Hello,

We make woodworking machines and sell them from our catalogue to furniture factories and joinery shops. Many of these still shape chair and table parts one at a time. We want a CNC wood router with several spindles that cuts up to five equal parts at once. We plan on 120 machines a year.

Each spindle needs 1,300 mm of travel across, 2,500 mm lengthwise and 200 mm vertically. With all five cutting, a part may be up to 180 mm wide, and the five should match within 0.2 mm. The cutters have 6 mm shanks, are up to 12 mm across and need at least 20,000 rpm. Rapid moves should reach 12 m/min horizontally and 5 m/min vertically. Work 120 mm thick must pass through, and the table must carry 200 kg spread over it.

Please include a four-station jig for chair legs, 58 x 40 mm and 551 mm long. One operator loads it from the front, each station on its own. Every blank must be held with at least 200 N both lengthwise and sideways.

The machine gets 3.6 x 3.0 m of floor, including everything that moves, and a forklift that takes 1,200 kg. The table should stand 650 to 800 mm high. Supply is 380 V three-phase, 13 kW, and air at 6 bar. The halls are full of fine wood dust. There must be an emergency stop at each end, and if power or air fails, no head may drop and no blank may come loose. Customers service the machine themselves, with hand tools and parts from the trade. The control cabinet stands apart and is a separate job.

We have machining, fabrication, sheet-metal, joinery and paint shops, and regular suppliers for castings, forgings, mouldings, profiles, gears and motion parts.

Regards

The designer's answer:

**What five cuts at once ask for**

The supply allows about 2.2 kW a spindle. At 24,000 rpm that is 2,200 / (2π x 400) = 0.88 N m, or 147 N at the edge of a 12 mm cutter. Five together push back with about 730 N. That force, the weight of the head and the 0.2 mm match between parts size most of the machine.

**Move the gantry, not the table**

A 3 m table that travels 2.5 m sweeps 5.5 m of floor, and we have 3.6 m. So the table stands still and a gantry runs along it. A carriage crosses the gantry, and a vertical slide on the carriage holds the spindles.

The gantry beam is a 200 x 120 x 8 mm hollow section on seats 1,600 mm apart. Carriage and slide together are estimated at 114 kg. That bends the beam by FL³/48EI = 0.02 mm, and the full cutting force bends it sideways by 0.03 mm. Being closed, the section also resists the twist from cutters that work well below it.

**One slide for five spindles**

Five separate slides would need five screws, motors and brakes. The parts are equal, so one stroke serves all. The spindles hang on a 1,250 mm aluminium crossbar, 138 x 60 mm, extruded with closed cells and T-slots. They stand 218 mm apart, which leaves 206 mm between 12 mm cutters.

One large motor with belts to five arbors is the other choice. At 24,000 rpm a 40 mm pulley runs its belt at 50 m/s, in dust. Five bought 80 mm spindle motors with ER16 collets avoid that. They are water-cooled, so no fan draws dust through them; 2 L/min warmed by 11 K carries off 1.5 kW.

Each motor sits in a slit clamp. A collar above carries a jack screw that stands on the clamp, so the five tips are levelled one by one.

**Rack, belt and a pinion that swings**

A 25 x 10 mm ball screw 2.6 m long starts to whip near 490 rpm, which allows about 4 m/min. Racks have no such limit. A NEMA 34 stepper gives about 3 N m when running. Straight onto a 15 mm radius pinion that is only 200 N, so a 5:1 toothed belt comes between: 1,000 N, or 900 N after losses. At 250 mm/s the motor turns at 800 rpm.

Across the gantry, 730 N of cutting and 114 N to accelerate 114 kg at 1 m/s² use nearly all of the 900 N. The 1,500 N peak is the reserve. Lengthwise there is a motor on each side. With one side driven, a cut near the far rail would skew the gantry with 730 x 1.42 = 1,040 N m, against guide blocks only 250 mm apart. With the carriage at one end, the nearer motor still takes about 700 N of the cut, and 1 m/s² would take another 200 N, which is all of its 900 N. In a cut the controller therefore allows only 0.5 m/s² lengthwise, which keeps 900 - 700 - 100 = 100 N for weight still to be added.

A fixed pinion would turn errors of the rack into backlash or binding. Instead each reducer swings on a 20 mm pin, and a spring draws the pinion into mesh. The spring's 660 N at 242 mm becomes 897 N at the pinion, 178 mm from the pin. At peak drive, tooth pressure and the offset of the tooth force push back with 546 + 126 = 672 N, plus a little from the reducer's weight, so the mesh stays shut. All three reducers are alike.

**Balancing the slide with air**

The slide weighs about 580 N. Its stepper and 25 x 10 mm ball screw give 2π x 3 x 0.9 / 0.01 = 1,700 N, so a third would go on holding it up. Two 40 mm air cylinders at 2.7 bar lift 2 x 1,056 mm² x 0.27 = 570 N instead. Without air the slide turns the screw with 0.8 N m, and the motor's spring brake holds 4 N m.

**Bed and seats**

A cast bed would need walls about twice as thick as the 5 to 8 mm of hollow section, and the mass limit rules that out. The bed is welded from S235 tube. Welding warps it, so the rail and rack seats are milled afterwards, into a 70 x 22 mm flat bar on each side. Vibration ageing comes first. The gantry's seats are made the same way.

The lengthwise racks hang teeth down under those bars, where dust falls away, and the table's edge overhangs the rails. Brackets, covers and trays are laser-cut and bent, which needs no tooling at 120 a year. Slats and crossbar are extruded, because T-slots over such lengths would be slow to mill.

**A table that trues itself**

Seventeen aluminium slats form T-slots every 82 mm and lie on beams at most 475 mm apart. With 200 kg spread over the table, one span carries 19 N and sags less than 0.04 mm. Each slat has a 5 mm PVC facing. At the bottom of their stroke the cutters reach 1 mm into it, so the machine skims its table parallel to its own rails.

**Four stations, one lever each**

Hand toggles would need two settings a blank and lose force when lengths vary. Each station instead has two air cylinders of 377 N, one pushing against an end stop and one against a fence, and a single lever valve works both. Each cylinder has two 20 mm pistons. At 5 bar, where a pressure switch stops work, 16 mm pistons would push with 2 x 201 mm² x 0.5 = 200 N before seal friction, which leaves no slack; these push with 2 x 314 mm² x 0.5 = 314 N. The front cylinder is throttled so that the side one lays the blank on the fence first. The jig is two MDF boards with glued beech blocks, easily remade for another part.

**Leads, hoses and dust**

Eleven leads, two water hoses and an air tube lie side by side in a 150 mm wide drag chain along the bed. All but the two gantry motors' leads go on through a second chain behind the beam. Its 75 mm radius is about eight times the thickest lead. Rails, blocks, belts, bearings and motors are trade sizes.

**Building and servicing**

The bed is levelled first, then takes rails and racks. Uprights and beam follow, and the gantry is squared before its dowel holes are reamed. Next come the bench-built reducers, carriage, screw and slide, then spindles, covers, table and jig, and last the leads, hoses and tubes. To change a belt, the drive cover comes off and the motor slides 15 mm inward.

**Against the brief**

- Travel 1,300 x 2,500 x 200 mm: met for each spindle. The five windows are offset, and all five stand over the table for only 612 mm of cross travel.
- Part width 180 mm: met, 206 mm between cutters.
- Match within 0.2 mm: to be tested; the outermost tip is estimated to give 0.05 mm.
- Cutters: met; the collets hold 6 mm shanks, 12 mm cutters fit, and they turn at 24,000 rpm.
- Rapids: 15 and 6 m/min by calculation; to be tested under load.
- Work 120 mm thick: met, 133 mm under the screw heads at the table's edges, 160 mm under the carriage.
- Table load 200 kg: met.
- Four-station jig: met, each station with its own lever near the front edge.
- Clamping 200 N: met, with 377 N at 6 bar and 314 N at 5 bar. Seal friction, still to be measured, may take up to 114 N of the latter.
- Floor: met, about 3.24 x 2.58 m swept.
- Mass: estimated at 1,000 kg of the forklift's 1,200 kg, without hood and bumpers; to be weighed with them.
- Table height: met, 725 mm.
- 13 kW: to be tested. Five spindles at full power draw about 12.5 kW with losses, which leaves about 0.5 kW for axes, controls and cooler. Their draw has to be worked out, and the inverter's power limit set to what remains.
- Stops at both ends: met.
- Power or air failure: met for the slide, which the brake holds. A check valve keeps the jig's air; how long is to be tested.
- Fine dust: to be tested.
- Hand tools and trade parts: met for belts, motors, spindles and air parts. The ball screw's ends have the trade's BK20 and BF20 form, with 20 mm journals and a 17 mm drive end, and the table facings are plain 70 x 5 mm PVC strip that hand tools can cut and drill. The pinion bearings and pivot bushes would need a press; a screw puller with sleeves and a 15 mm expanding collet must come with each machine to replace it. The tightest bush, its 1.5 mm steel wall at yield, takes 0.15 x 300 x 1.5 / 11.5 x 1,084 mm² = 6.4 kN, and the bearings take less. The puller's M10 screw gives 20 / (0.2 x 0.010) = 10 kN at 20 N m.

Weak spots: guarding is missed. There is no dust hood and no guard round the cutters, and the crossbar sweeps about 260 mm beyond the drive covers. A hood with strip curtains and extraction must enclose the cutters; its shape round the hoses and leads, its weight and its air flow have to be worked out. Touch-sensitive bumpers on gantry and crossbar must stop the axes; the stopping distance, still to be measured, sets their depth, and the floor leaves 0.18 m for each at the ends and 0.21 m at the sides. The air balance must carry the hood and the crossbar's bumpers, so its pressure has to be set anew for their weight. The cross rails rely on wipers alone; they need caps in their screw holes, and double wipers on their blocks. The steppers have no encoders, so a lost step goes unseen; motors with encoders must replace them, and stop the axes when a step is lost. Holding a blank down is missed too: only friction does it, so a cutter could throw the blank. The front clamps and end stops need toothed steel faces that bite into its ends; the number and depth of the teeth have to be worked out and proven by a pull test. The cutters cannot skim the last 430 mm of the facings, which must be planed down by hand to match. With the four-station jig the fifth spindle has no work, but one inverter turns all five. Its cutter, collet and nut must therefore come off first, as the nut on an empty collet can work loose at 24,000 rpm; the model still shows them fitted.

The model has no hood, bumpers, toothed faces, rail caps, double wipers, encoders or puller yet; all must be made or bought, and tested before release.

design.py (build123d, millimetres) builds the pieces and their assembly, and ends with product, the parts list, where each made piece names the folder of its shop programs. Its other words: bodies: what moves as one, the first standing still; joins: how the copies of a body hold; joints: a tree, each at 0 in the pose drawn; stops: copies that meet at the end of a range; couples: gears, screws, belts and cables; springs: their two ends; cables: drawn only; order: each copy with the way it comes from, and how far; show: about six seconds of the product at work; carries: the load of its use; yearly: how many are made in a year; spec: the ratings, loads, sizes and flows of such a product; drives: what moves each axis; tools: tool points with their payload; tolerances: datums, sizes and fits that matter, by piece. Part 1 of 5:

FILE: design.py
"""Five-spindle moving-gantry wood router, 1300 x 2500 x 200 mm, with a four-station air-clamp jig."""
import math
from collections import defaultdict
from contextlib import contextmanager

from build123d import *

# x = 0 is the middle of the table, y = 0 its front edge, z = 0 the floor.

SIDES = (1, -1)  # right, left
PITCH = {4: 0.7, 5: 0.8, 6: 1, 8: 1.25, 10: 1.5, 12: 1.75, 16: 2}  # ISO metric coarse
CLEAR = {4: 4.5, 5: 5.5, 6: 6.6, 8: 9, 10: 11}  # ISO 273 medium
SINK = {4: 8.5, 5: 9.5, 6: 11, 8: 15}  # counterbores for cap screws
SINK_DEPTH = {4: 5, 5: 5.5, 6: 7, 8: 9}
SHOE_SINK, RACK_SINK, BEARING_BLOCK_SINK = 6, 9, 10
CAP_HEAD = {4: (7, 3), 5: (8.5, 4), 6: (10, 5), 8: (13, 6), 10: (16, 8)}  # ISO 4762: head, key
BUTTON_HEAD = {5: (9.5, 2.75, 3), 6: (10.5, 3.3, 4)}  # ISO 7380: head, height, key
NUTS = {5: (8, 4.7), 12: (18, 10.8), 16: (24, 14.8)}  # ISO 4032: across flats, height
WASHERS = {6: (6.4, 12, 1.6), 8: (8.4, 16, 1.6), 10: (10.5, 20, 2)}  # ISO 7089
LEAD_IN = 0.5
SKIN = 1.5  # covers and panels
SKIM = 1  # taken off the seats of a weldment once it is vibration-aged
SHOULDER = 3  # each rail is pushed against a reference edge that is machined with its seat
DOWEL_D, DOWEL_L, DOWEL_IN = 8.01, 24, 14  # ISO 8734, 8 m6; how far it is pressed into the carriage
DOWEL_TIGHT, DOWEL_EASY, REAM_STOCK = 7.98, 8.03, 0.3  # 8 P7 in the piece that keeps a dowel, 8 E7 in the one that slips over it
VENT_D = 6.6  # in each tube that is welded shut
LOUVRE_D, LOUVRE_PITCH = 7, 24  # air holes in the belt guards, too small for a finger

HEAD_X = -80  # middle of the carriage
Y_RANGE = (-700, 1800)  # 2500 mm
X_RANGE = (-650 - HEAD_X, 650 - HEAD_X)
Z_RANGE = (-110, 90)  # at the lowest the cutters skim the facings 1 mm, which trues the table to the rails
OVERRUN, Z_OVERRUNS = 5, (6, 8)  # from the end of a range to its buffer

# ---- Bed
BED_W, BED_TOP, BED_H = 1360, 705, 160
BED_L = 3000
BED_MID, BED_UNDER = BED_L / 2, BED_TOP - BED_H
END_WALL, CAP_T = 6, 5
SIDE_W, SIDE_WALL = 100, 8
SIDE_X, INNER_W = (BED_W - SIDE_W) / 2, BED_W - 2 * SIDE_W
CROSS_W, CROSS_H, CROSS_WALL = 100, 60, 6
ROWS = [-1420, -950, -475, 0, 475, 950, 1420]  # beams and cross members, from the bed's middle
LEG, LEG_WALL, LEG_X = 150, 6, 557
LEG_FOOT, FOOT_PLATE_T = 80, 16
LEG_YS = [BED_MID + ROWS[k] for k in (0, 3, 6)]
LEG_GAP = 2 * LEG_X - LEG
STRETCHER, STRETCHER_WALL, STRETCHER_TOP = 80, 5, 200
PANEL_Y, PANEL_FLANGE, PANEL_GAP = 45, 50, 2
PANEL_SCREW_ZS = (240, 375, 510)
ESTOP_X, ESTOP_Z, ESTOP_HOLES = 646, 659, [(-20, -27), (20, 27)]  # on the face of each end beam
SHELF_W, SHELF_T, SHELF_TOP = 70, 15.5, 645  # thickness between the seats of rail and rack; height of the rail's seat
SHELF_BAR_T, RACK_SEAT_W = 22, 26  # both seats are milled from the flat bar once the bed is welded
SHELF_X = BED_W / 2 + SHELF_W / 2
STOP_BAR, STOP_T, STOP_Z = 30, 15, 570  # flat bar of the Y stops
Y_STOP_L, Y_BUFFER_X = 60, 706
BUFFER_D, BUFFER_H, Z_BUFFER_H, BUFFER_STUD = 25, 20, 30, 18  # 12 mm or more are free behind each for its squash

# ---- Table
SLAT_PITCH, SLAT_H, SLAT_WALL, SLAT_LIP = 82, 15, 2, 3
SLOT_MOUTH, SLOT_ROOM, SLAT_GAP = 10, 20, 0.2  # for M8 T-nuts
SLAT_NUMBERS = range(-7, 8)
EDGE_SLAT_X, TABLE_W = 8 * SLAT_PITCH, 1484
SLAT_SCREW = 16  # from the slat's middle, under the facing
FACING_W, FACING_T, FACING_Y = 70, 5, 42
TABLE_TOP = BED_TOP + SLAT_H + FACING_T

# ---- Profile rails: width, height, waist, screw, hole, counterbore, its depth; block height, gap, width, length, steel length, hole pitches, thread depth
RAILS = {25: dict(w=23, h=22, waist=16.6, m=6, hole=7, head=11, sink=9, top=40, gap=5.5, wide=48, long=84, steel=58, along=35, across=35, deep=8),
         20: dict(w=20, h=17.5, waist=14.6, m=5, hole=6, head=9.5, sink=8.5, top=30, gap=4.6, wide=44, long=77.5, steel=50.5, along=36, across=32, deep=6)}
BEARINGS = {"6202": (15, 21.4, 35, 11), "6004": (20, 27, 42, 12), "7004": (20, 27, 42, 12)}  # bore, inner ring, outside, width
RAIL_PITCH, RAIL_SCREW_L = 60, 20
Y_RAIL_L, X_RAIL_L, Z_RAIL_L = 2980, 1780, 480
Y_RAIL_X = 712

# ---- Racks and reducers. In a reducer's frame the pinion turns about z, the motor lies toward +x, and z = 0 is the plate that carries it
MODULE, PINION_TEETH, PRESSURE_ANGLE, BACKLASH = 1.5, 20, 20, 0.1
PINION_R = MODULE * PINION_TEETH / 2
RACK, RACK_Z, RACK_HOLE = 22, -39, 9  # square section; its middle; its screws from its back
RACK_BACK = PINION_R + RACK - MODULE  # from the pinion's axis
Y_RACK_L, Y_RACK_PITCH, X_RACK_L, X_RACK_PITCH = 2640, 150, 1620, 125
BELT_PITCH, BELT_TEETH, BELT_W, BELT_BACK, BELT_LAND = 5, 107, 20, 1.2, 0.57  # HTD 5M
BELT_TOOTH = [(0.55, 1.9), (1.05, 1.55), (1.35, 0.9), (1.45, 0)]
SMALL_TEETH, LARGE_TEETH, BELT_C, BELT_Z = 18, 90, 118.3, 50.5
PULLEY_FACE, PULLEY_RIM, PULLEY_HUB = 22, 1.5, 29.5
PULLEY_TOP = BELT_Z + PULLEY_FACE / 2 + PULLEY_RIM
SMALL_HUB_D, SMALL_HUB_L = 26, 11
GUIDE_D, SHOULDER_L, SWING_PLAY = 10, 20, 0.1  # the swing plate is faced thinner than the shoulders are long
SWING_T, SWING_NOSE, PIVOT = SHOULDER_L - SWING_PLAY, 20, 178
GUIDES = [(-88, 0), (58, 62), (58, -62)]  # shoulder screws; the pair holds the plate flat against the mesh's 41 N m
GUIDE_SLOT = (6, 10.5)  # between centres, wide
PIVOT_D, PIVOT_L, PIVOT_PLAY, PIVOT_SPIGOT_D, PIVOT_SPIGOT_L, PIVOT_PRESS = 20, 18, 0.03, 16, 14, 0.03  # the pin takes the whole feed force
PIVOT_BUSH_D, PIVOT_BUSH_L, PIVOT_BUSH_Z = 23, 15, 1
SWING_RANGE = (-0.04, 0.7)  # degrees, from the pinion tight in the rack to the end of the guide slot
SWING_OUTLINE = [(-102, SWING_NOSE), (-42, SWING_NOSE), (-22, 40), (18, 40), (46, 74), (72, 74), (92, 62), (158, 62), (196, SWING_NOSE)]
HOUSING_D, HOUSING_FOOT, HOUSING_TOP, HOUSING_FLANGE, HOUSING_PCD, HOUSING_WAIST, WINDOW_D = 46, -23, 28, 70, 58, 30, 54
HOUSING_PLAY, SEAT_PRESS, SHAFT_THREAD, END_WASHER_D, END_WASHER_T = 0.02, 0.02, 12, 24, 5
SHAFT_D, SHAFT_COLLAR, PINION_BORE, PINION_TOP, PINION_W, SHAFT_TIP, SHAFT_TOP = 15, 20, 14, -26, 20, -48.5, 62
CLIP_GROOVE_D, CLIP_GROOVE_W = 13.4, 1.1  # DIN 471 14 x 1
CIRCLIPS = {14: (13.4, 1, 3.5, 2.1, 1.7, 3.4, 3.3), 20: (19, 1.2, 4, 2.6, 2, 4, 3.6)}  # DIN 471: groove, thickness, lug, back, hole, lug's width, gap
KEY, KEY_L, KEY_SEAT, KEY_HUB = 5, 16, 3, 2.3  # DIN 6885 A
KEY_ZS = (PINION_TOP - PINION_W / 2, PULLEY_HUB + 9)
POST_D, POST_L, POSTS = 14, 46, [(x, y) for x in (85, 140) for y in (-52, 52)]
MOTOR_PLATE_L, MOTOR_PLATE_W, MOTOR_PLATE_T = 96, 124, 12
BELT_SLOT = (-2.5, 15)  # the motor slides out to tension the belt, and in so that it passes the flanges
MOTOR_FACE = SWING_T + POST_L + MOTOR_PLATE_T
SPRING_AT, LUG_AT, LUG_L, LUG_W, LUG_H, LUG_SCREWS, LUG_BORE = -64, 38, 40, 16, 20, 26, 11
SPRING_D, SPRING_WIRE, SPRING_COILS, SPRING_FITTED, SPRING_FREE = 19, 3.5, 5, 32, 40
SPRING_SEAT_T, SPRING_SPIGOT_D, SPRING_SPIGOT_L, SPRING_SEAT_BORE = 4, 11.6, 4, 8.5
MOTOR, MOTOR_L, BRAKE_L, MOTOR_BOLTS, MOTOR_PILOT, MOTOR_FLANGE, MOTOR_SHAFT, MOTOR_SHAFT_L = 86, 118, 45, 69.6, 73, 9, 14, 37  # NEMA 34
MOTOR_KEY_Z, MOTOR_LEAD_Z, MOTOR_PILOT_BORE = 25, -106, 73.05
SENSOR_D, SENSOR_L, SENSOR_GAP = 12, 60, 2  # M12 x 1

# ---- Gantry
BEAM_L, BEAM_H, BEAM_FACE, BEAM_UNDER = 1800, 200, 985, 900
BEAM_D, BEAM_WALL, BEAM_CORNER = 120, 8, 12  # hot-finished section
BEAM_Y, BEAM_Z, BEAM_TOP, BEAM_BACK = BEAM_FACE + BEAM_D / 2, BEAM_UNDER + BEAM_H / 2, BEAM_UNDER + BEAM_H, BEAM_FACE + BEAM_D
RAIL_PAD_W, RAIL_PAD_T, RAIL_PAD_OUT, X_RAIL_SPAN = 30, 10, 12, 164  # a pad ends so far outside its rail's middle
X_RAIL_Y, X_RAIL_ZS = BEAM_FACE - RAIL_PAD_T, [BEAM_Z + s * X_RAIL_SPAN / 2 for s in SIDES]
X_RACK_FRONT = 1015
X_STOP_W, X_STOP_D, X_STOP_H, X_STOP_Y = 30, 40, 46, 1025
DOG, DOG_H, DOG_X, DOG_Y = 15, 26, -800, 1005
UPRIGHT_X, UPRIGHT_T = 760, 15  # inner face; plate
Y_PINION_Y, Y_PINION_Z = 950, SHELF_TOP - SHELF_T - RACK_BACK
Y_RACK_X = UPRIGHT_X + UPRIGHT_T + RACK_Z
SHOE_W, SHOE_L, SHOE_LIP, SHOE_Y, SHOE_Z, Y_BLOCK_SPAN = 72, 336, 5, 980, SHELF_TOP + RAILS[25]["top"], 250
SEAT_X, SEAT_L, SEAT_Z = 800, 150, BEAM_UNDER - 2 * UPRIGHT_T  # the upright's top plate and the beam's pad
SEAT_BOLTS = [(x, y) for x in (-58, 58) for y in (-40, 40)]
SEAT_DOWELS = [(-58, 18), (58, -18)]  # reamed through both plates once the gantry is squared
SEAT_WAYS, WAY_D, BUSH_BORE = [(10, -28), (10, 28)], 24, 19  # cable ways
RIB_W, RIB_H, RIB_T = 90, 160, 10
STRIKER_L, STRIKER_T, STRIKER_SPAN = 68, 20, 100
Y_STOP_Y = Y_PINION_Y + Y_RANGE[0] - STRIKER_SPAN / 2 - OVERRUN - BUFFER_H - STOP_T / 2
Y_SENSOR_Y, Y_SENSOR_Z = Y_STOP_Y - Y_RANGE[0], 563
COVER_X, COVER_FRONT, COVER_LOW, COVER_HIGH = 1015, 800, 635, 759
COVER_BACK, NECK_BACK, SKIRT_Z = 1160, 1112, 505
COVER_UNDERCUT, COVER_HIP = 35, 32
NECK_X, NECK_FRONT, NECK_KNEE, NECK_TOP = 882, 975, 878, 897
DECK_Z = COVER_HIGH + COVER_HIP
APRON_Y, APRON_Z, FLOOR_GAP = 836, 509, 2  # the upright shuts the cover's inner side down to its floor

# ---- Carriage and Z slide
CARRIAGE_W, CARRIAGE_FOOT = 320, 885
CARRIAGE_TOP, CARRIAGE_T, RISER_W, RISER_H = 1450, 20, 56, 30
CARRIAGE_BACK = X_RAIL_Y - RAILS[25]["top"]
CARRIAGE_FLOOR = CARRIAGE_BACK - CARRIAGE_T
Z_RAIL_Y, Z_RAIL_X, Z_RAIL_Z = CARRIAGE_FLOOR - RISER_H, 130, 1130
X_BLOCK_X = Z_RAIL_X  # so that their screws lie on both sides of the Z rails
DRIVE_PLATE_W, DRIVE_PLATE_D, DRIVE_PLATE_T, DRIVE_PLATE_TOP = 370, 195, 20, BEAM_TOP + RACK / 2 - RACK_Z
DRIVE_PLATE_BOLTS, HOOD_BOLTS = (-90, -30, 30, 90), (-90, 0, 90)
X_PINION_X, X_PINION_Y = 46, X_RACK_FRONT + RACK_BACK
X_SENSOR_X = DOG_X - HEAD_X - X_RANGE[0]
SCREW_D, SCREW_LEAD, SCREW_Y, THREAD_FOOT, THREAD_TOP = 25, 10, Z_RAIL_Y, 990, 1330
JOURNAL_D, JOURNAL_L, JOURNAL_THREAD, DRIVE_END_D, DRIVE_END_L, TAIL_L = 20, 53, 15, 17, 25, 16
NUT_D, NUT_L, NUT_FLANGE_D, NUT_FLANGE_T, NUT_FLATS, NUT_PCD, NUT_ANGLES = 40, 85, 62, 12, 48, 51, (0, 45, 135, 180, 225, 315)
NUT_BORE = 40.05
Z_BLOCK_W, Z_BLOCK_FRONT, Z_BLOCK_BOLT, Z_BLOCK_DOWEL, Z_BUFFER = 110, 26, 34, 47, (45, -7)  # bearing blocks
THRUST_FOOT, THRUST_H, THRUST_LIP, THRUST_ROWS = 1324, 44, 35, (11, 33)
TAIL_FOOT, TAIL_H, TAIL_FLOAT = 968, 22, 1
BEARING_CAP, BEARING_CAP_T, BEARING_CAP_GAP, BEARING_CAP_BOLTS, SLEEVE_D, SLEEVE_L = 66, 6, 0.2, 38, 26, 21
NUT_HOUSING_TOP, NUT_HOUSING_H, NUT_HOUSING_BACK = 1196, 60, 27
NUT_HOUSING_BOLTS = [(x, z) for x in (-40, 40) for z in (-15, -45)]
Z_DOG_L, Z_DOG_BOLTS = 45, (-10, -35)  # steel, for the Z home switch
Z_DOG_Y, Z_SENSOR_X, Z_SENSOR_Z = NUT_HOUSING_BACK - DOG / 2, -(Z_BLOCK_W + DOG) / 2, NUT_HOUSING_TOP + Z_RANGE[1] - SENSOR_D / 2
MOTOR_SEAT_W, MOTOR_SEAT_T, MOTOR_SEAT_BOLTS, MOTOR_SEAT_DOWEL = 190, 15, (-67, -52, 52, 67), 84
COUPLING_D, COUPLING_L, COUPLING_HUB, COUPLING_FOOT = 40, 66, 25, 1385
COUPLING_GUARD_Z, COUPLING_GUARD_GAP, COUPLING_GUARD_BOLTS = 1348, 1, [(s * 47, 1357) for s in SIDES]
BELT_GUARD_X, BELT_GUARD_FOOT, BELT_GUARD_GAP, BELT_GUARD_LOUVRES = 162, 22, 2, 210
BELT_GUARD_BOLTS = [(15, y) for y in (-70, -25, 25, 70)]
Z_PLATE_W, Z_PLATE_T, Z_PLATE_TOP, Z_BLOCK_ZS = 310, 20, 1234, (1060, 1205)
Z_WING_W, Z_WING_R = 510, 10  # behind the crossbar
TIE_SCREWS = [(s * 77, 1216) for s in SIDES]  # the conduits are tied to these
Z_PLATE_BACK = Z_RAIL_Y - RAILS[20]["top"]
BAR_L, BAR_H, BAR_Z, BAR_SLOT_PITCH = 1250, 138, 1007, 55
BAR_T, BAR_WALL, BAR_BOLT_X = 60, 4, 175  # its screws lie beside the carriage, where a key reaches them
BAR_MOUTH, BAR_LIP, BAR_ROOM, BAR_DEEP = 8.2, 4.5, 16.5, 13  # slot 8 profile
BAR_BACK, BAR_FOOT = Z_PLATE_BACK - Z_PLATE_T, BAR_Z - BAR_H / 2
BAR_FRONT, BAR_SLOTS = BAR_BACK - BAR_T, [BAR_Z + k * BAR_SLOT_PITCH for k in (-1, 0, 1)]
BALANCE_X, BALANCE_Y, BALANCE_Z, BALANCE_CAP, BALANCE_BARREL, BALANCE_ROD = 222, 900, 1322, 54, 46, 16
BALANCE_L, BALANCE_BOLTS, BALANCE_COLLAR = 405, 38, 35  # ISO 15552, 40 x 300
ANGLE_T, ANGLE_R, ANGLE_W, BRACKET_ZS, ROD_LUG_TOP = 8, 10, 64, (1250, 1290), 1110
HEAD_COVER_Z, HEAD_COVER_H, HEAD_COVER_FRONT, HEAD_COVER_CHAMFER = 1323, 204, 785, 40
HEAD_COVER_SCREWS = [(925, 1345), (925, 1430)]
JUNCTION_X, JUNCTION_L, JUNCTION_W, JUNCTION_H, JUNCTION_BOLTS = -302, 88, 30, 30, 60  # earth terminal on the crossbar

# ---- Spindles
SPINDLE_D, SPINDLE_L, SPINDLE_CAP, NOSE_D, NOSE_L, SPINDLE_Z = 80, 213, 18, 62, 28, 912
SPINDLE_PITCH, ROW_OFFSET, CLAMP_REACH = 218, 32, 55
SPINDLE_XS, SPINDLE_Y = [HEAD_X + ROW_OFFSET + k * SPINDLE_PITCH for k in range(-2, 3)], BAR_FRONT - CLAMP_REACH
ARBOR_D, ARBOR_END, COLLET_THREAD, COLLET_NUT_END, CUTTER_SHANK, CUTTER_D, CUTTER_TIP = 20, -57, 22, -62, 6, 12, -78  # ER16
SOCKET_AT, PLUG_H, WATER_AT, NIPPLE_H = (4, 12), 44, [(-22, -10), (22, -10)], 16
CLAMP_D, CLAMP_H, CLAMP_BASE_W, CLAMP_BASE_T, CLAMP_BOLT_X = 96, 76, 150, 13, 66
CLAMP_Z = (BAR_SLOTS[0] + BAR_SLOTS[1] - CLAMP_H) / 2
EAR_X, PINCH_X, SLIT, CLAMP_EAR, PINCH_ZS = 58, 50, 3, 24, (16, 60)
JACK_AT, JACK_BOSS, JACK_L = (-37, -37), 20, 116
JACK_POCKET_D, JACK_POCKET = 8.5, 3  # it keeps the loosened spindle from turning off its jack
COLLAR_D, COLLAR_H, COLLAR_EAR, COLLAR_Z = 94, 15, 15, 1082
TOMMY_HEAD, TOMMY_BAR, TOMMY_TURNS = 32, 55, ((225, 225), (300, 225), (300, 300), (225, 225), (225, 225))

# ---- Cable carriers and services
TRAY_T, TRAY_LIP, HOOD_T, Y_ARM_T = 3, 30, 3, 5
CHAIN_W, CHAIN_H, CHAIN_INSIDE_W, CHAIN_INSIDE_H, CHAIN_PITCH, CHAIN_BAR, Y_CHAIN_R, X_CHAIN_R = 167, 36, 150, 25, 46, 16, 125, 75
CHAIN_END_L, CHAIN_END_T, CHAIN_END_BOLTS = 45, 3, [(36, s * 70) for s in SIDES]
Y_TRAY_X, Y_TRAY_W, Y_TRAY_YS, Y_CHAIN_FIXED, Y_CHAIN_MOVING, Y_CHAIN_BEND = 865, 212, (290, 2170), 1700, 1100, 670
OUTRIGGER, OUTRIGGER_WALL, OUTRIGGER_L, OUTRIGGER_YS, Y_TRAY_BOLTS = 50, 5, 380, (560, 1200, 1840), 182
Y_TRAY_FLOOR = STRETCHER_TOP + TRAY_T
Y_ARM_Z, Y_ARM_YS, Y_ARM_BOLTS, Y_ARM_BOLT_Z = Y_TRAY_FLOOR + 2 * Y_CHAIN_R, (1040, 1150), (1060, 1130), 550
X_TRAY_L, X_TRAY_X, X_TRAY_W, X_TRAY_Z, X_TRAY_BOLTS, X_TRAY_BOLT_Z = 1560, -60, 225, 912, (-700, -350, 0, 350, 700), 960
X_CHAIN_Y, X_CHAIN_FIXED, X_CHAIN_MOVING, X_CHAIN_BEND = 1235, 0, -85, -490  # the moving end from the carriage's middle
HOOD_ROOF, HOOD_BOLT_Z, HOOD_SHELF, HOOD_SHELF_W, HOOD_SHELF_D = 1440, 1415, X_TRAY_Z + 2 * X_CHAIN_R - HOOD_T, 180, 195
BOX_SIZES = {"Base": (200, 140, (-70, 70)), "Gantry": (140, 140, (-50, 50)), "Head": (260, 160, (-115, -35))}  # length, width, rows of screws
BOX_H, BOX_FLOOR, BOX_BOLT = 100, 4, 40
GLAND_SIZES, GLAND_L, GLAND_PITCH = {7: 15, 10: 19, 21: 36, 28: 40}, 22, 32  # largest cable, across flats: M12, M16, M32, conduit fitting
BASE_BOX_X, BASE_BOX_Y, GANTRY_BOX_X, GANTRY_BOX_Z, HEAD_BOX_AT = 845, 2055, 845, 1030, (45, 1150)
ROOF_WAYS, ROOF_WAY_D = [(HEAD_BOX_AT[0] + (k - 1.5) * GLAND_PITCH, 1075) for k in range(4)], 25  # for the glands in the head box's floor
BEAM_WAY_Z = 1045  # where the Y motors' leads leave the beam
WATER_BLOCK_X, WATER_BLOCK_L, WATER_BLOCK_W, WATER_WAYS, WATER_BLOCK_BOLTS, COUPLER_L = 940, 60, 36, 18, 40, 16
FLOW_SWITCH_Y, FLOW_SWITCH_W, FLOW_SWITCH_EAR = 1900, 20, 17
REGULATOR, REGULATOR_BRACKET, REGULATOR_BOLTS, REGULATOR_ZS = 40, 3, [(s * 22, 30) for s in SIDES], (270, 410)  # 6 bar below, 2.7 bar above
AIR_SWITCH, AIR_SWITCH_Z, CHECK_VALVE_L = 30, 350, 44
BED_EARTH_X, GANTRY_EARTH_AT, HEAD_EARTH_AT, EARTH_LUG_T, EARTH_LUG_L, EARTH_LUG_D = 660, (660, 1040), (ROOF_WAYS[3][0], 1320), 1.7, 18.25, 5.5
TOOTHED_WASHER = (5.3, 10, 0.6)  # DIN 6798 A, pressed flat
HOSE_CLIP_BORE, HOSE_CLIP_D, HOSE_CLIP_W, HOSE_CLIP_T, HOSE_CLIP_REACH, HOSE_CLIP_HOLE = 8, 12, 12, 1.6, 13, 5.3  # DIN 3016
HOSE_Z, HOSE_CLIP_SPAN = 1260, 60  # feed and drain are clipped to the belt guards, above the X rack

# ---- Jig
BOARD_X, BOARD_W, BOARD_L, BOARD_T = -25, 1010, 1300, 25
BOARD_SEAM, BOARD_TOP = 793, TABLE_TOP + BOARD_T
BOARD_YS = {"Jig board": (FACING_Y, BOARD_SEAM), "Rear jig board": (BOARD_SEAM, FACING_Y + BOARD_L)}
BOARD_BOLTS = [(k * SLAT_PITCH, y) for k in (-4.5, 4.5) for y in (350, 680, 900, 1250)]  # over the table's slots
BOARD_SINK = 11.5
HOUSED, HOUSING_GAP, RELIEF_D, RELIEF_IN = 4, 0.2, 6, 4.2  # the blocks stand in glued housings
STATIONS = [-447 + k * SPINDLE_PITCH for k in range(4)]
BLOCKS = {"Fence": (525, 22, 15), "Backing block": (85, 27, 17), "Short backing block": (42, 27, 17), "End stop": (88, 25, 15), "Fence prop": (40, 20, 15), "Short fence prop": (20, 20, 15)}
FENCE_FACE, FENCE_Y, END_STOP_Y, EDGE_FENCE_X = -36, 462, 750, 462
TWIN_L, TWIN_W, TWIN_H, TWIN_STROKE, TWIN_ROD, TWIN_RODS, TWIN_PLATE, TWIN_GAP = 78, 62, 25, 20, 10, 28, 8, 1  # twin-rod cylinder, 20 bore
TWIN_SCREWS, TWIN_PORTS, PUSHER_BOLTS = [(10, -25), (62, 25)], (21, 55), 46
FRONT_TWIN_OFF, FRONT_TWIN_YS, SIDE_TWIN_XS, SIDE_TWIN_Y = -4, (97, 87, 87, 87), (125, 133, 133, 125), 460  # rear faces; a cylinder without a pusher stands nearer to the blank
PUSHER_T, PUSHER_H, PUSHER_L, SIDE_PUSHER_L, SIDE_PUSHER_OFF, LONG_PUSHER_L, LONG_PUSHER_OFF = 15, 24, 62, 290, 58, 500, -22
PUSHERS = {"front clamp 2": "Front pusher", "front clamp 3": "Front pusher", "front clamp 4": "Front pusher", "side clamp 2": "Long side pusher", "side clamp 3": "Side pusher"}
LOADED, FRONT_SHUT, SIDE_SHUT = 1, 10, 9  # the second station holds a blank; how far its clamps stand out
SCRAP, SCRAP_Y = (50, 20, 15), 398
BLANK_W, BLANK_H, BLANK_FRONT, BLANK_LIFT, OFFCUT_L, OFFCUT_Y = 58, 40, 199, 35, 135, 622
VALVE_XS, VALVE_Y, VALVE_L, VALVE_W, VALVE_H, VALVE_END, VALVE_HEAD = (-338, -114, 90, 340), 78, 44, 35, 22, 7, 20
VALVE_SCREWS, VALVE_PORTS, LEVER_H, LEVER_SWING = [(-17, 10), (17, -10)], 14, 74, 24
TEES = [((-366, 179, 50), (-320, 227, 45)), ((-148, 168, 50), (-107, 206, 45)), ((72, 153, 20), (112, 223, 40)), ((326, 178, 30), (417, 185, -25))]  # x, y, turn: only their tubes hold them, just above the board
TEE_D, TEE_ARM, FITTING_L, PUSH_IN = 13, 19, 17, 10


# ======== Modelling helpers
UP, DOWN, RIGHT, LEFT, BACK, FRONT = (0, 0, 1), (0, 0, -1), (1, 0, 0), (-1, 0, 0), (0, 1, 0), (0, -1, 0)
ABOVE, BELOW = (Align.CENTER, Align.CENTER, Align.MIN), (Align.CENTER, Align.CENTER, Align.MAX)


def frame(origin, z=UP, x=None):
    return Location(Plane(origin, x_dir=x or (BACK if abs(z[0]) > 0.9 else RIGHT), z_dir=z))


def on(normal, points):
    """Places on a face, their z pointing out of it."""
    return [frame(p, normal) for p in points]


def row(length, pitch):
    """As many places as a length holds, about its middle."""
    count = int((length - 16) // pitch) + 1
    return [(k - (count - 1) / 2) * pitch for k in range(count)]


def square(a, b=None):
    return [(i * a / 2, j * (b or a) / 2) for i in SIDES for j in SIDES]


def polar(radius, angle):
    return radius * math.cos(math.radians(angle)), radius * math.sin(math.radians(angle))


def between(a, b, value):
    """The first coordinate on the line from a to b where the second has this value."""
    return a[0] + (b[0] - a[0]) * (value - a[1]) / (b[1] - a[1])


def slab(x, y, z, mode=Mode.ADD):
    with Locations((sum(x) / 2, sum(y) / 2, sum(z) / 2)):
        Box(x[1] - x[0], y[1] - y[0], z[1] - z[0], mode=mode)


def boss(places, d, height):
    with Locations(*places):
        Cylinder(d / 2, height, align=ABOVE)


def drill(places, d, depth):
    with Locations(*places):
        Cylinder(d / 2, depth, align=BELOW, mode=Mode.SUBTRACT)


def tap(places, m, depth):
    """A blind thread, its core drilled three pitches deeper."""
    drill(places, m, depth)
    drill(places, round(m - PITCH[m] + 0.01, 1), depth + 3 * PITCH[m])


def counterbore(places, m, depth, sink):
    drill(places, CLEAR[m], depth)
    drill(places, SINK[m], sink)


def seat(place, d, depth):
    """A bore with its lead-in."""
    drill([place], d, depth)
    with Locations(place):
        Cone(d / 2, d / 2 + LEAD_IN, LEAD_IN, align=BELOW, mode=Mode.SUBTRACT)


def dowel_holes(places, d, depth, blind=False):
    """A blind one is drilled deeper than the reamer goes."""
    for spot in places:
        seat(spot, d, depth)
    if blind:
        drill(places, round(d - REAM_STOCK, 1), depth + 3)


def louvres(location, columns, rows, depth):
    drill([location * spot for spot in GridLocations(LOUVRE_PITCH, LOUVRE_PITCH, columns, rows).local_locations], LOUVRE_D, depth)


def outline(points, radius=0):
    with BuildSketch() as sketch:
        Polygon(*(points if sum(a[0] * b[1] - a[1] * b[0] for a, b in zip(points, points[1:] + points[:1])) > 0 else points[::-1]), align=None)
        if radius:
            fillet(sketch.vertices(), radius)
    return sketch.sketch


def plate(length, width, thickness, radius=0):
    with BuildPart() as part:
        with BuildSketch():
            RectangleRounded(length, width, radius) if radius else Rectangle(length, width)
        extrude(amount=thickness)
    return part.part


def turned(profile):
    """A body of revolution about z, from (diameter, z) corners."""
    with BuildPart() as part:
        with BuildSketch(Plane.XZ):
            add(outline([(d / 2, z) for d, z in profile]))
        revolve(axis=Axis.Z)
    return part.part


def ring(bore, d, length):
    return turned([(bore, 0), (d, 0), (d, length), (bore, length)])


def tube(width, height, wall, length, corner=None):
    """Hollow section along x, about its middle; cold-formed, its corner radius is twice the wall."""
    corner = corner or 2 * wall
    with BuildPart() as part:
        with BuildSketch(Plane.YZ):
            RectangleRounded(width, height, corner)
            RectangleRounded(width - 2 * wall, height - 2 * wall, corner - wall, mode=Mode.SUBTRACT)
        extrude(amount=length / 2, both=True)
    return part.part


def vent(height, wall):
    drill(on(DOWN, [(0, 0, -height / 2)]), VENT_D, wall)


def bent(stations, t, plane=Plane.XY, inner=0):
    """Sheet bent to an inner radius, of t if none is given. One face runs through the stations (x, y, z from, z to) of the plane; the metal lies to the right of it."""
    spots = [Vector(s[0], s[1]) for s in stations]
    ways = [(b - a).normalized() if (b - a).length else None for a, b in zip(spots, spots[1:])]
    ways = [w or ways[k - 1] for k, w in enumerate(ways)]
    ends = [[spots[k], spots[k + 1], stations[k][2:], stations[k + 1][2:]] for k in range(len(ways))]
    with BuildPart() as sheet:
        for k in range(1, len(ways)):
            turn = math.atan2(ways[k - 1].cross(ways[k]).Z, ways[k - 1].dot(ways[k]))
            if abs(turn) < 1e-6:
                continue
            radius = (inner or t) + (0 if turn > 0 else t)
            back = radius * math.tan(abs(turn) / 2)
            near = [[v + (w - v) * back / (spots[j] - spots[k]).length for v, w in zip(stations[k][2:], stations[j][2:])] for j in (k - 1, k + 1)]
            span = max(n[0] for n in near), min(n[1] for n in near)
            ends[k - 1][1], ends[k - 1][3], ends[k][0], ends[k][2] = spots[k] - ways[k - 1] * back, span, spots[k] + ways[k] * back, span
            start, out = ends[k - 1][1], ways[k - 1].cross(Vector(UP))
            edge = [plane.from_local_coords(start + out * d + Vector(0, 0, z)) for d, z in ((0, span[0]), (t, span[0]), (t, span[1]), (0, span[1]))]
            centre = plane.from_local_coords(start - out * math.copysign(radius, turn))
            revolve(Face(Wire.make_polygon(edge)), Axis(centre, plane.z_dir * math.copysign(1, turn)), math.degrees(abs(turn)))
        for way, (a, b, first, last) in zip(ways, ends):
            if (b - a).length:
                flat = [plane.from_local_coords(p + Vector(0, 0, z)) for p, z in ((a, first[0]), (b, last[0]), (b, last[1]), (a, first[1]))]
                extrude(Face(Wire.make_polygon(flat)), t, dir=plane.from_local_coords(way.cross(Vector(UP))) - plane.origin)
    return sheet.part


def strip(points, width):
    return [(*p, -width / 2, width / 2) for p in points]


def keyway(d, z, length=KEY_L):
    """DIN 6885 seat in a shaft along z, on its +x side."""
    with BuildSketch(Plane((d / 2 - KEY_SEAT, 0, z), x_dir=UP, z_dir=RIGHT)) as slot:
        SlotOverall(length, KEY)
    extrude(slot.sketch, KEY, mode=Mode.SUBTRACT)


def keyed_bore(d, z):
    drill([Pos(0, 0, z[1])], d, z[1] - z[0])
    slab((0, d / 2 + KEY_HUB), (-KEY / 2, KEY / 2), z, Mode.SUBTRACT)


# ======== Hole patterns that two pieces share
SLAT_SCREW_XS = [k * SLAT_PITCH - math.copysign(SLAT_SCREW, k) for k in SLAT_NUMBERS]
EDGE_SCREW_X = EDGE_SLAT_X - SLAT_SCREW
Y_RACK_HOLES = row(Y_RACK_L, Y_RACK_PITCH)
HOUSING_HOLES = [polar(HOUSING_PCD / 2, a) for a in (45, 135, 225, 315)]
NUT_HOLES = [polar(NUT_PCD / 2, a) for a in NUT_ANGLES]
SLOPE, REAR_SLOPE = ((COVER_FRONT, COVER_HIGH), (NECK_FRONT, NECK_KNEE)), ((COVER_BACK, COVER_HIGH), (NECK_BACK, NECK_TOP))
SLOPE_NORMAL = tuple(Vector(0, COVER_HIGH - NECK_KNEE, NECK_FRONT - COVER_FRONT).normalized())
# Screws of a drive cover, in the edge of the upright: y, z, the way out
COVER_SCREWS = [(COVER_FRONT, 665, FRONT), (COVER_FRONT, 740, FRONT), (between(*SLOPE, 855), 855, SLOPE_NORMAL), (COVER_BACK, 640, BACK), (COVER_BACK, 740, BACK)]
X_BLOCKS = [(s * X_BLOCK_X, z) for s in SIDES for z in X_RAIL_ZS]
Z_BLOCKS = [(s * Z_RAIL_X, z) for s in SIDES for z in Z_BLOCK_ZS]
X_BLOCK_HOLES = [(x + a, z + b) for x, z in X_BLOCKS for a, b in square(RAILS[25]["along"], RAILS[25]["across"])]
Z_BLOCK_HOLES = [(x + a, z + b) for x, z in Z_BLOCKS for a, b in square(RAILS[20]["across"], RAILS[20]["along"])]
SHOE_HOLES = [(s * Y_BLOCK_SPAN / 2 + a, Y_RAIL_X - UPRIGHT_X + b) for s in SIDES for a, b in square(RAILS[25]["along"], RAILS[25]["across"])]
BEARING_BLOCK_HOLES = [(s * Z_BLOCK_BOLT, z) for s in SIDES for z in (TAIL_FOOT + TAIL_H / 2, *(THRUST_FOOT + r for r in THRUST_ROWS))]
BEARING_BLOCK_DOWELS = [(s * Z_BLOCK_DOWEL, z) for s in SIDES for z in (TAIL_FOOT + TAIL_H / 2, THRUST_FOOT + THRUST_H / 2)]
BAR_HOLES = [(s * BAR_BOLT_X, z) for s in SIDES for z in BAR_SLOTS]
ROD_LUG_HOLES = [(s * BALANCE_X, z) for s in SIDES for z in BAR_SLOTS[1:]]
BAR_DOWELS = [(s * BALANCE_X, BAR_SLOTS[0]) for s in SIDES]  # they stand in the mouth of the lowest slot, and level the crossbar
BOX_BOLTS = {name: [(x, s * BOX_BOLT) for x in rows for s in SIDES] for name, (_, _, rows) in BOX_SIZES.items()}
Y_TRAY_HOLES = [(s * Y_TRAY_BOLTS / 2, y) for s in SIDES for y in OUTRIGGER_YS]
BASE_BOX = frame((BASE_BOX_X, BASE_BOX_Y, Y_TRAY_FLOOR), UP, BACK)
GANTRY_BOX = frame((GANTRY_BOX_X, BEAM_BACK, GANTRY_BOX_Z), BACK, UP)
HEAD_BOX = frame((HEAD_BOX_AT[0], HEAD_BOX_AT[1], HOOD_ROOF + HOOD_T), UP, BACK)  # x from the carriage's middle
WATER_BLOCK = frame((WATER_BLOCK_X, BASE_BOX_Y, Y_TRAY_FLOOR), UP, BACK)
WATER_BLOCK_HOLES = [WATER_BLOCK * Pos(s * WATER_BLOCK_BOLTS / 2, 0) for s in SIDES]
FLOW_SWITCH = frame((WATER_BLOCK_X + WATER_WAYS / 2, FLOW_SWITCH_Y, Y_TRAY_FLOOR), UP, BACK)
FLOW_SWITCH_BOLTS = [(s * WATER_BLOCK_BOLTS / 2, FLOW_SWITCH_EAR) for s in SIDES]
REGULATORS = on(RIGHT, [(LEG_X + LEG / 2, LEG_YS[1], z) for z in REGULATOR_ZS])
PRESSURE_SWITCH = frame((LEG_X, LEG_YS[1] - LEG / 2, AIR_SWITCH_Z), FRONT)
Y_CHAIN_ENDS = [frame((Y_TRAY_X, y, z), UP, BACK) for y, z in ((Y_CHAIN_FIXED, Y_TRAY_FLOOR), (Y_CHAIN_MOVING, Y_ARM_Z))]
X_CHAIN_ENDS = [Pos(X_CHAIN_FIXED, X_CHAIN_Y, X_TRAY_Z), Pos(X_CHAIN_MOVING, X_CHAIN_Y, HOOD_SHELF + HOOD_T)]  # the second from the carriage's middle
BELT_GUARD_HOLES = [(s * (BELT_GUARD_X + x), DRIVE_PLATE_D / 2 + y) for s in SIDES for x, y in BELT_GUARD_BOLTS]
HOSE_CLIPS = [frame((HOOD_T, s * HOSE_CLIP_SPAN / 2, HOSE_Z + HOSE_CLIP_REACH - DRIVE_PLATE_TOP), RIGHT, DOWN) for s in SIDES]  # on a belt guard


def holes_of(location, pattern, origin=(0, 0, 0)):
    return [Pos(-Vector(origin)) * location * Pos(x, y) for x, y in pattern]


def reducer_holes(reducer, depth):
    """Window, pivot, guides and spring lug of a reducer, in the plate that carries it; the rack lies toward +y."""
    drill([reducer], WINDOW_D, depth)
    seat(reducer * Pos(PIVOT, 0), PIVOT_SPIGOT_D, depth)  # 16 H7
    drill([reducer * Pos(x, y) for x, y in GUIDES], 8, depth)
    drill([reducer * Pos(SPRING_AT + s * LUG_SCREWS / 2, LUG_AT) for s in SIDES], 6, depth)


def jig_blocks(board):
    """Kind, x, y and turn of each wooden block that is housed in one of the two boards."""
    fence, backing, stop, prop, short = (BLOCKS[k] for k in ("Fence", "Backing block", "End stop", "Fence prop", "Short fence prop"))
    blocks = [("Fence", EDGE_FENCE_X, FENCE_Y, 90), ("Fence prop", 372, 278, 90)]
    blocks += [("Short fence prop", STATIONS[0] + FENCE_FACE - fence[1] - short[0] / 2, y, 0) for y in (360, 528)]
    for k, x in enumerate(STATIONS):
        blocks += [("Fence", x + FENCE_FACE - fence[1] / 2, FENCE_Y, 90),
                   ("Short backing block" if k == 2 else "Backing block", x, FRONT_TWIN_YS[k] - backing[1] / 2, 0),
                   ("Backing block", x + SIDE_TWIN_XS[k] + backing[1] / 2, SIDE_TWIN_Y + 10, 90),
                   ("End stop", x, END_STOP_Y + stop[1] / 2, 0), ("End stop", x, END_STOP_Y + stop[1] + stop[0] / 2, 90)]
        blocks += [("Fence prop", x + FENCE_FACE - fence[1] - prop[0] / 2, y, 0) for y in ((), (672,), (305, 583), (305, 583))[k]]
    return [block for block in blocks if board == "Jig board" or block[2] > BOARD_SEAM]  # the blocks behind the end stops bridge the seam


TWIN_Z = BOARD_TOP + TWIN_H / 2
FRONT_TWINS = [frame((x + FRONT_TWIN_OFF, y, TWIN_Z), UP, BACK) for x, y in zip(STATIONS, FRONT_TWIN_YS)]
SIDE_TWINS = [frame((x + aside, SIDE_TWIN_Y, TWIN_Z), DOWN, LEFT) for x, aside in zip(STATIONS, SIDE_TWIN_XS)]  # turned over, so that the ports face the front
VALVES = [Pos(x, VALVE_Y, BOARD_TOP) for x in VALVE_XS]
TWIN_FIXINGS = [tuple((twin * Pos(x, y)).position)[:2] for twin in FRONT_TWINS + SIDE_TWINS for x, y in TWIN_SCREWS]
VALVE_FIXINGS = [tuple((valve * Pos(x, y)).position)[:2] for valve in VALVES for x, y in VALVE_SCREWS]


# ======== Bed
ESTOP = frame((ESTOP_X, -BED_H / 2, ESTOP_Z - BED_UNDER - BED_H / 2), FRONT)  # on an end beam


def make_end_beam():  # -y is outward; its holes serve either way round
    with BuildPart() as beam:
        add(tube(BED_H, BED_H, END_WALL, BED_W - 2 * CAP_T))
        drill(on(UP, [(x, 0, BED_H / 2) for x in SLAT_SCREW_XS + [SLAT_SCREW, -EDGE_SCREW_X, EDGE_SCREW_X]]), 6, END_WALL)
        drill(holes_of(ESTOP, ESTOP_HOLES), 4, END_WALL)
        vent(BED_H, END_WALL)
    return beam.part


def make_end_beam_cap():
    return plate(BED_H, BED_H, CAP_T, 2 * END_WALL)


def make_middle_beam():
    with BuildPart() as beam:
        add(tube(BED_H, BED_H, END_WALL, INNER_W))
        drill(on(UP, [(x, 0, BED_H / 2) for x in SLAT_SCREW_XS]), 6, END_WALL)
        vent(BED_H, END_WALL)
    return beam.part


def make_cross_member():
    with BuildPart() as member:
        add(tube(CROSS_W, CROSS_H, CROSS_WALL, INNER_W))
        drill(on(UP, [(x, 0, CROSS_H / 2) for x in SLAT_SCREW_XS]), 6, CROSS_WALL)
        vent(CROSS_H, CROSS_WALL)
    return member.part


def make_side_beam():  # +y is outboard
    with BuildPart() as beam:
        add(tube(SIDE_W, BED_H, SIDE_WALL, BED_L - 2 * BED_H))
        drill(on(UP, [(x, EDGE_SCREW_X - SIDE_X, BED_H / 2) for x in ROWS[1:-1]]), 6, SIDE_WALL)
        vent(BED_H, SIDE_WALL)
    return beam.part


LEG_L, LEG_Z = BED_UNDER - LEG_FOOT, (BED_UNDER + LEG_FOOT) / 2


def make_middle_leg():  # x is up, +z is inboard; the right one carries the air regulators and the pressure switch
    with BuildPart() as leg:
        add(tube(LEG, LEG, LEG_WALL, LEG_L))
        drill(on(DOWN, [(z + up - LEG_Z, y, -LEG / 2) for z in REGULATOR_ZS for y, up in REGULATOR_BOLTS]), 5, LEG_WALL)
        drill(on(FRONT, [(AIR_SWITCH_Z + up - LEG_Z, -LEG / 2, z) for z, up in REGULATOR_BOLTS]), 5, LEG_WALL)
    return leg.part


def make_corner_leg():
    with BuildPart() as leg:
        add(tube(LEG, LEG, LEG_WALL, LEG_L))
        drill(on(UP, [(z - LEG_Z, 0, LEG / 2) for z in PANEL_SCREW_ZS]), 5, LEG_WALL)
    return leg.part


def make_foot_plate():  # its thread vents the leg
    with BuildPart() as foot:
        add(plate(LEG, LEG, FOOT_PLATE_T, 2 * LEG_WALL))
        drill([Pos(0, 0, FOOT_PLATE_T)], 16, FOOT_PLATE_T)
    return foot.part


def stretcher(length):
    with BuildPart() as part:
        add(tube(STRETCHER, STRETCHER, STRETCHER_WALL, length))
        vent(STRETCHER, STRETCHER_WALL)
    return part.part


def make_long_stretcher():
    return stretcher(LEG_YS[1] - LEG_YS[0] - LEG)


def make_cross_stretcher():
    return stretcher(LEG_GAP)


OUTRIGGER_X = LEG_X + STRETCHER / 2 + OUTRIGGER_L / 2


def make_outrigger():  # carries the Y chain tray
    with BuildPart() as arm:
        add(tube(OUTRIGGER, OUTRIGGER, OUTRIGGER_WALL, OUTRIGGER_L))
        drill(on(UP, [(Y_TRAY_X - OUTRIGGER_X + s * Y_TRAY_BOLTS / 2, 0, OUTRIGGER / 2) for s in SIDES]), 5, OUTRIGGER_WALL)
        drill([Pos(BED_EARTH_X - OUTRIGGER_X, 0, OUTRIGGER / 2)], 5, OUTRIGGER_WALL)  # earth screw, on bare metal
    return arm.part


SHELF_SHOULDER, RACK_SHOULDER = Y_RAIL_X - RAILS[25]["w"] / 2 - SHELF_X, SHELF_W / 2 - RACK_SEAT_W


def make_rail_shelf():  # +y is outboard; the rail stands on it, the rack hangs under it
    ends, edge, top = (-BED_L / 2, BED_L / 2), SHELF_W / 2, SHELF_T + SHOULDER
    with BuildPart() as shelf:
        slab(ends, (-edge, edge), (top - SHELF_BAR_T, top))
        slab(ends, (SHELF_SHOULDER, edge), (SHELF_T, top), Mode.SUBTRACT)
        slab(ends, (RACK_SHOULDER, edge), (top - SHELF_BAR_T, 0), Mode.SUBTRACT)
        drill(on(UP, [(x, Y_RAIL_X - SHELF_X, SHELF_T) for x in row(Y_RAIL_L, RAIL_PITCH)]), 6, SHELF_BAR_T)
        drill(on(UP, [(x, Y_RACK_X - SHELF_X, SHELF_T) for x in Y_RACK_HOLES]), CLEAR[6], SHELF_T)
    return shelf.part


def make_y_stop():
    with BuildPart() as stop:
        slab((0, Y_STOP_L), (-STOP_BAR / 2, STOP_BAR / 2), (-STOP_T / 2, STOP_T / 2))
        drill([Pos(Y_BUFFER_X - BED_W / 2, 0, STOP_T / 2)], 6, STOP_T)
    return stop.part


def make_end_panel():  # stands on z = 0; its face is y = 0
    half, height = LEG_GAP / 2 - SKIN, BED_UNDER - STRETCHER_TOP - 2 * PANEL_GAP
    with BuildPart() as panel:
        add(bent([(x, y, 0, height) for x, y in ((-half, PANEL_FLANGE), (-half, SKIN), (half, SKIN), (half, PANEL_FLANGE))], SKIN))
        for s in SIDES:
            drill(on((-s, 0, 0), [(s * half, LEG_YS[0] - PANEL_Y, z - STRETCHER_TOP - PANEL_GAP) for z in PANEL_SCREW_ZS]), CLEAR[5], SKIN)
    return panel.part


Y_TRAY_Y = sum(Y_TRAY_YS) / 2


def make_y_chain_tray():
    half = Y_TRAY_W / 2
    with BuildPart() as tray:
        add(bent(strip([(-half, TRAY_LIP), (-half, TRAY_T), (half, TRAY_T), (half, TRAY_LIP)], Y_TRAY_YS[1] - Y_TRAY_YS[0]), TRAY_T, Plane.XZ))
        drill(on(UP, [(x, y - Y_TRAY_Y, TRAY_T) for x, y in Y_TRAY_HOLES]), CLEAR[5], TRAY_T)
        origin = Vector(Y_TRAY_X, Y_TRAY_Y, STRETCHER_TOP)
        drill(holes_of(BASE_BOX, BOX_BOLTS["Base"], origin) + holes_of(Y_CHAIN_ENDS[0], CHAIN_END_BOLTS, origin), CLEAR[5], TRAY_T)
        drill(holes_of(FLOW_SWITCH, FLOW_SWITCH_BOLTS, origin) + [Pos(-origin) * p for p in WATER_BLOCK_HOLES], CLEAR[5], TRAY_T)
    return tray.part


# ======== Table
def slat_section(edge):
    """Two cells between two half T-slots; the edge slat goes on over a whole slot and a third cell."""
    foot, top, body = (SLAT_PITCH - SLAT_GAP) / 2, (SLAT_PITCH - SLOT_MOUTH) / 2, (SLAT_PITCH - SLOT_ROOM) / 2
    side = [(foot, 0), (foot, SLAT_WALL), (body, SLAT_WALL), (body, SLAT_H - SLAT_LIP), (top, SLAT_H - SLAT_LIP), (top, SLAT_H)]
    cells, rim = [(SLAT_WALL / 2, body - SLAT_WALL), (SLAT_WALL - body, -SLAT_WALL / 2)], TABLE_W / 2 - EDGE_SLAT_X
    outer = side
    if edge:
        outer = [(rim, 0), (rim, SLAT_H)] + [(SLAT_PITCH - x, z) for x, z in side[:1:-1]] + side[2:]
        cells.append((SLAT_PITCH - body + SLAT_WALL, rim - SLAT_WALL))
    with BuildSketch() as section:
        add(outline(outer + [(-x, z) for x, z in side[::-1]], 0.5))
        for a, b in cells:
            with Locations(((a + b) / 2, SLAT_H / 2)):
                RectangleRounded(b - a, SLAT_H - 2 * SLAT_WALL, 1, mode=Mode.SUBTRACT)
    return section.sketch


def slat(edge):
    with BuildPart() as part:
        extrude(Plane.XZ * slat_section(edge), BED_L / 2, both=True)
        drill(on(UP, [(-SLAT_SCREW, y, SLAT_H) for y in ROWS]), SINK[6], SLAT_WALL)  # the screw's head drops into the cell
        drill(on(DOWN, [(-SLAT_SCREW, y, 0) for y in ROWS]), CLEAR[6], SLAT_WALL)
    return part.part


def make_table_slat():
    return slat(False)


def make_edge_slat():
    return slat(True)


def make_slat_facing():
    with BuildPart() as facing:
        add(plate(FACING_W, BED_L - 2 * FACING_Y, FACING_T))
        drill(on(UP, [(-SLAT_SCREW, y, FACING_T) for y in ROWS]), SINK[6], FACING_T)  # the slat's screws come out through these
    return facing.part

# ======== Gantry
def make_gantry_beam():
    with BuildPart() as beam:
        add(tube(BEAM_D, BEAM_H, BEAM_WALL, BEAM_L - 2 * CAP_T, BEAM_CORNER))
        drill(on(UP, [(x, X_RACK_FRONT + RACK_HOLE - BEAM_Y, BEAM_H / 2) for x in row(X_RACK_L, X_RACK_PITCH)]), 6, BEAM_WALL)
        drill(on(BACK, [(X_TRAY_X + x, BEAM_D / 2, X_TRAY_BOLT_Z - BEAM_Z) for x in X_TRAY_BOLTS]), 5, BEAM_WALL)
        drill(holes_of(GANTRY_BOX, BOX_BOLTS["Gantry"], (0, BEAM_Y, BEAM_Z)), 5, BEAM_WALL)
        drill(on(BACK, [(GANTRY_EARTH_AT[0], BEAM_D / 2, GANTRY_EARTH_AT[1] - BEAM_Z)]), 5, BEAM_WALL)  # earth screw, on bare metal
        drill(on(BACK, [(GANTRY_BOX_X, BEAM_D / 2, BEAM_WAY_Z - BEAM_Z)]), WAY_D, BEAM_WALL)  # the Y motors' cables run inside
        drill(on(DOWN, [(s * (SEAT_X + SEAT_WAYS[0][0]), SEAT_WAYS[0][1], -BEAM_H / 2) for s in SIDES]), WAY_D, BEAM_WALL)
    return beam.part


def make_gantry_cap():
    return plate(BEAM_D, BEAM_H, CAP_T, BEAM_CORNER)


def make_rail_pad():  # y = 0 is the rail's middle, +y the beam's edge; 24 of its 30 mm lie on the beam's flat
    half, inner = BEAM_L / 2 - CAP_T, RAIL_PAD_OUT - RAIL_PAD_W
    with BuildPart() as pad:
        slab((-half, half), (inner, RAIL_PAD_OUT), (0, RAIL_PAD_T))
        slab((-half, half), (inner, -RAILS[25]["w"] / 2), (RAIL_PAD_T, RAIL_PAD_T + SHOULDER))
        drill(on(UP, [(x, 0, RAIL_PAD_T) for x in row(X_RAIL_L, RAIL_PITCH)]), 6, RAIL_PAD_T)
    return pad.part


def seat_plate(hole):  # +x is outboard
    with BuildPart() as part:
        add(plate(SEAT_L, BEAM_D, UPRIGHT_T, 5))
        drill(on(UP, [(x, y, UPRIGHT_T) for x, y in SEAT_BOLTS]), hole, UPRIGHT_T)
        drill(on(UP, [(x, y, UPRIGHT_T) for x, y in SEAT_WAYS]), WAY_D, UPRIGHT_T)
        dowel_holes(on(DOWN, [(x, y, 0) for x, y in SEAT_DOWELS]), DOWEL_TIGHT, UPRIGHT_T)
    return part.part


def make_beam_foot():
    return seat_plate(10)


def make_upright_top():
    return seat_plate(CLEAR[10])


def make_x_stop():
    return plate(X_STOP_W, X_STOP_D, X_STOP_H)


def make_home_dog():
    return plate(DOG, DOG, DOG_H)


def make_upright_plate():  # about the pinion's axis: x is to the rear, y is up
    shape = [(APRON_Y, APRON_Z), (COVER_BACK, APRON_Z), (COVER_BACK, COVER_HIGH), (between(*REAR_SLOPE, SEAT_Z), SEAT_Z), (between(*SLOPE, SEAT_Z), SEAT_Z),
             (COVER_FRONT, COVER_HIGH), (COVER_FRONT, COVER_LOW - COVER_UNDERCUT + APRON_Y - COVER_FRONT), (APRON_Y, COVER_LOW - COVER_UNDERCUT)]
    face = UPRIGHT_T / 2
    with BuildPart() as upright:
        extrude(outline([(y - Y_PINION_Y, z - Y_PINION_Z) for y, z in shape], 8), face, both=True)
        reducer_holes(Pos(0, 0, face), UPRIGHT_T)
        seat(frame((PIVOT, 0, -face), DOWN), PIVOT_SPIGOT_D, UPRIGHT_T)  # for either hand
        drill([Pos(Y_SENSOR_Y - Y_PINION_Y, Y_SENSOR_Z - Y_PINION_Z, face)], SENSOR_D, UPRIGHT_T)
        drill([Pos(y - Y_PINION_Y, Y_ARM_BOLT_Z - Y_PINION_Z, face) for y in Y_ARM_BOLTS], 6, UPRIGHT_T)
        tap([frame((y - Y_PINION_Y, z - Y_PINION_Z, 0), (*way[1:], 0), UP) for y, z, way in COVER_SCREWS], 5, 10)
    return upright.part


SHOE_SHOULDER = Y_RAIL_X + RAILS[25]["wide"] / 2 - UPRIGHT_X


def make_upright_shoe():  # y = 0 is the upright's inner face; the guide blocks lie against the lip
    with BuildPart() as shoe:
        slab((-SHOE_L / 2, SHOE_L / 2), (-SHOE_W, 0), (0, UPRIGHT_T))
        slab((-SHOE_L / 2, SHOE_L / 2), (SHOE_SHOULDER, 0), (-SHOE_LIP, 0))
        drill(on(UP, [(x, y, UPRIGHT_T) for x, y in SHOE_HOLES]), CLEAR[6], UPRIGHT_T)
        drill(on(UP, [(x, y, UPRIGHT_T) for x, y in SHOE_HOLES]), 10.5, SHOE_SINK)
    return shoe.part


def make_upright_rib():
    with BuildPart() as rib:
        extrude(outline([(10, 0), (RIB_W, 0), (RIB_W, -15), (15, -RIB_H), (0, -RIB_H), (0, -10)]), RIB_T / 2, both=True)
    return rib.part


def make_striker():
    return plate(STOP_BAR, STRIKER_T, STRIKER_L)


# The drive covers are drawn for the right side, about the upright's inner face, the pinion's y and the skirt's edge
COVER_ORIGIN = Vector(UPRIGHT_X, Y_PINION_Y, SKIRT_Z)
ACROSS_X = Plane(-COVER_ORIGIN, x_dir=BACK, z_dir=RIGHT)  # stations: y, z, x from, x to
ALONG_Y = Plane(-COVER_ORIGIN, x_dir=UP, z_dir=BACK)  # stations: z, x, y from, y to
SKIRT_X, SKIRT_Y, SKIRT_TOP = COVER_X - COVER_UNDERCUT, COVER_FRONT + COVER_UNDERCUT, COVER_LOW - COVER_UNDERCUT


def cover_screws(front):
    return [frame(Vector(UPRIGHT_X + UPRIGHT_T / 2, y, z) + Vector(way) * SKIN - COVER_ORIGIN, way) for y, z, way in COVER_SCREWS if (way[1] < 0) == front]


def make_right_cover_front():
    deck = between(*SLOPE, DECK_Z)
    edge = [(NECK_FRONT, NECK_TOP, NECK_X), (NECK_FRONT, NECK_KNEE, NECK_X), (deck, DECK_Z, NECK_X), (deck, DECK_Z, COVER_X - COVER_HIP),
            (COVER_FRONT, COVER_HIGH, COVER_X), (COVER_FRONT, COVER_LOW, COVER_X), (SKIRT_Y, SKIRT_TOP, SKIRT_X), (SKIRT_Y, SKIRT_Z, SKIRT_X)]
    with BuildPart() as front:
        add(bent([(y, z, UPRIGHT_X, x) for y, z, x in edge], SKIN, ACROSS_X))
        drill(cover_screws(True), CLEAR[5], SKIN)
    return front.part


def make_right_cover_back():
    deck = between(*REAR_SLOPE, DECK_Z)
    edge = [(COVER_BACK, SKIRT_Z, SKIRT_X), (COVER_BACK, SKIRT_TOP, SKIRT_X), (COVER_BACK, COVER_LOW, COVER_X), (COVER_BACK, COVER_HIGH, COVER_X),
            (deck, DECK_Z, COVER_X - COVER_HIP), (deck, DECK_Z, NECK_X), (NECK_BACK, NECK_TOP, NECK_X)]
    with BuildPart() as back:
        add(bent([(y, z, UPRIGHT_X, x) for y, z, x in edge], SKIN, ACROSS_X))
        drill(cover_screws(False), CLEAR[5], SKIN)
    return back.part
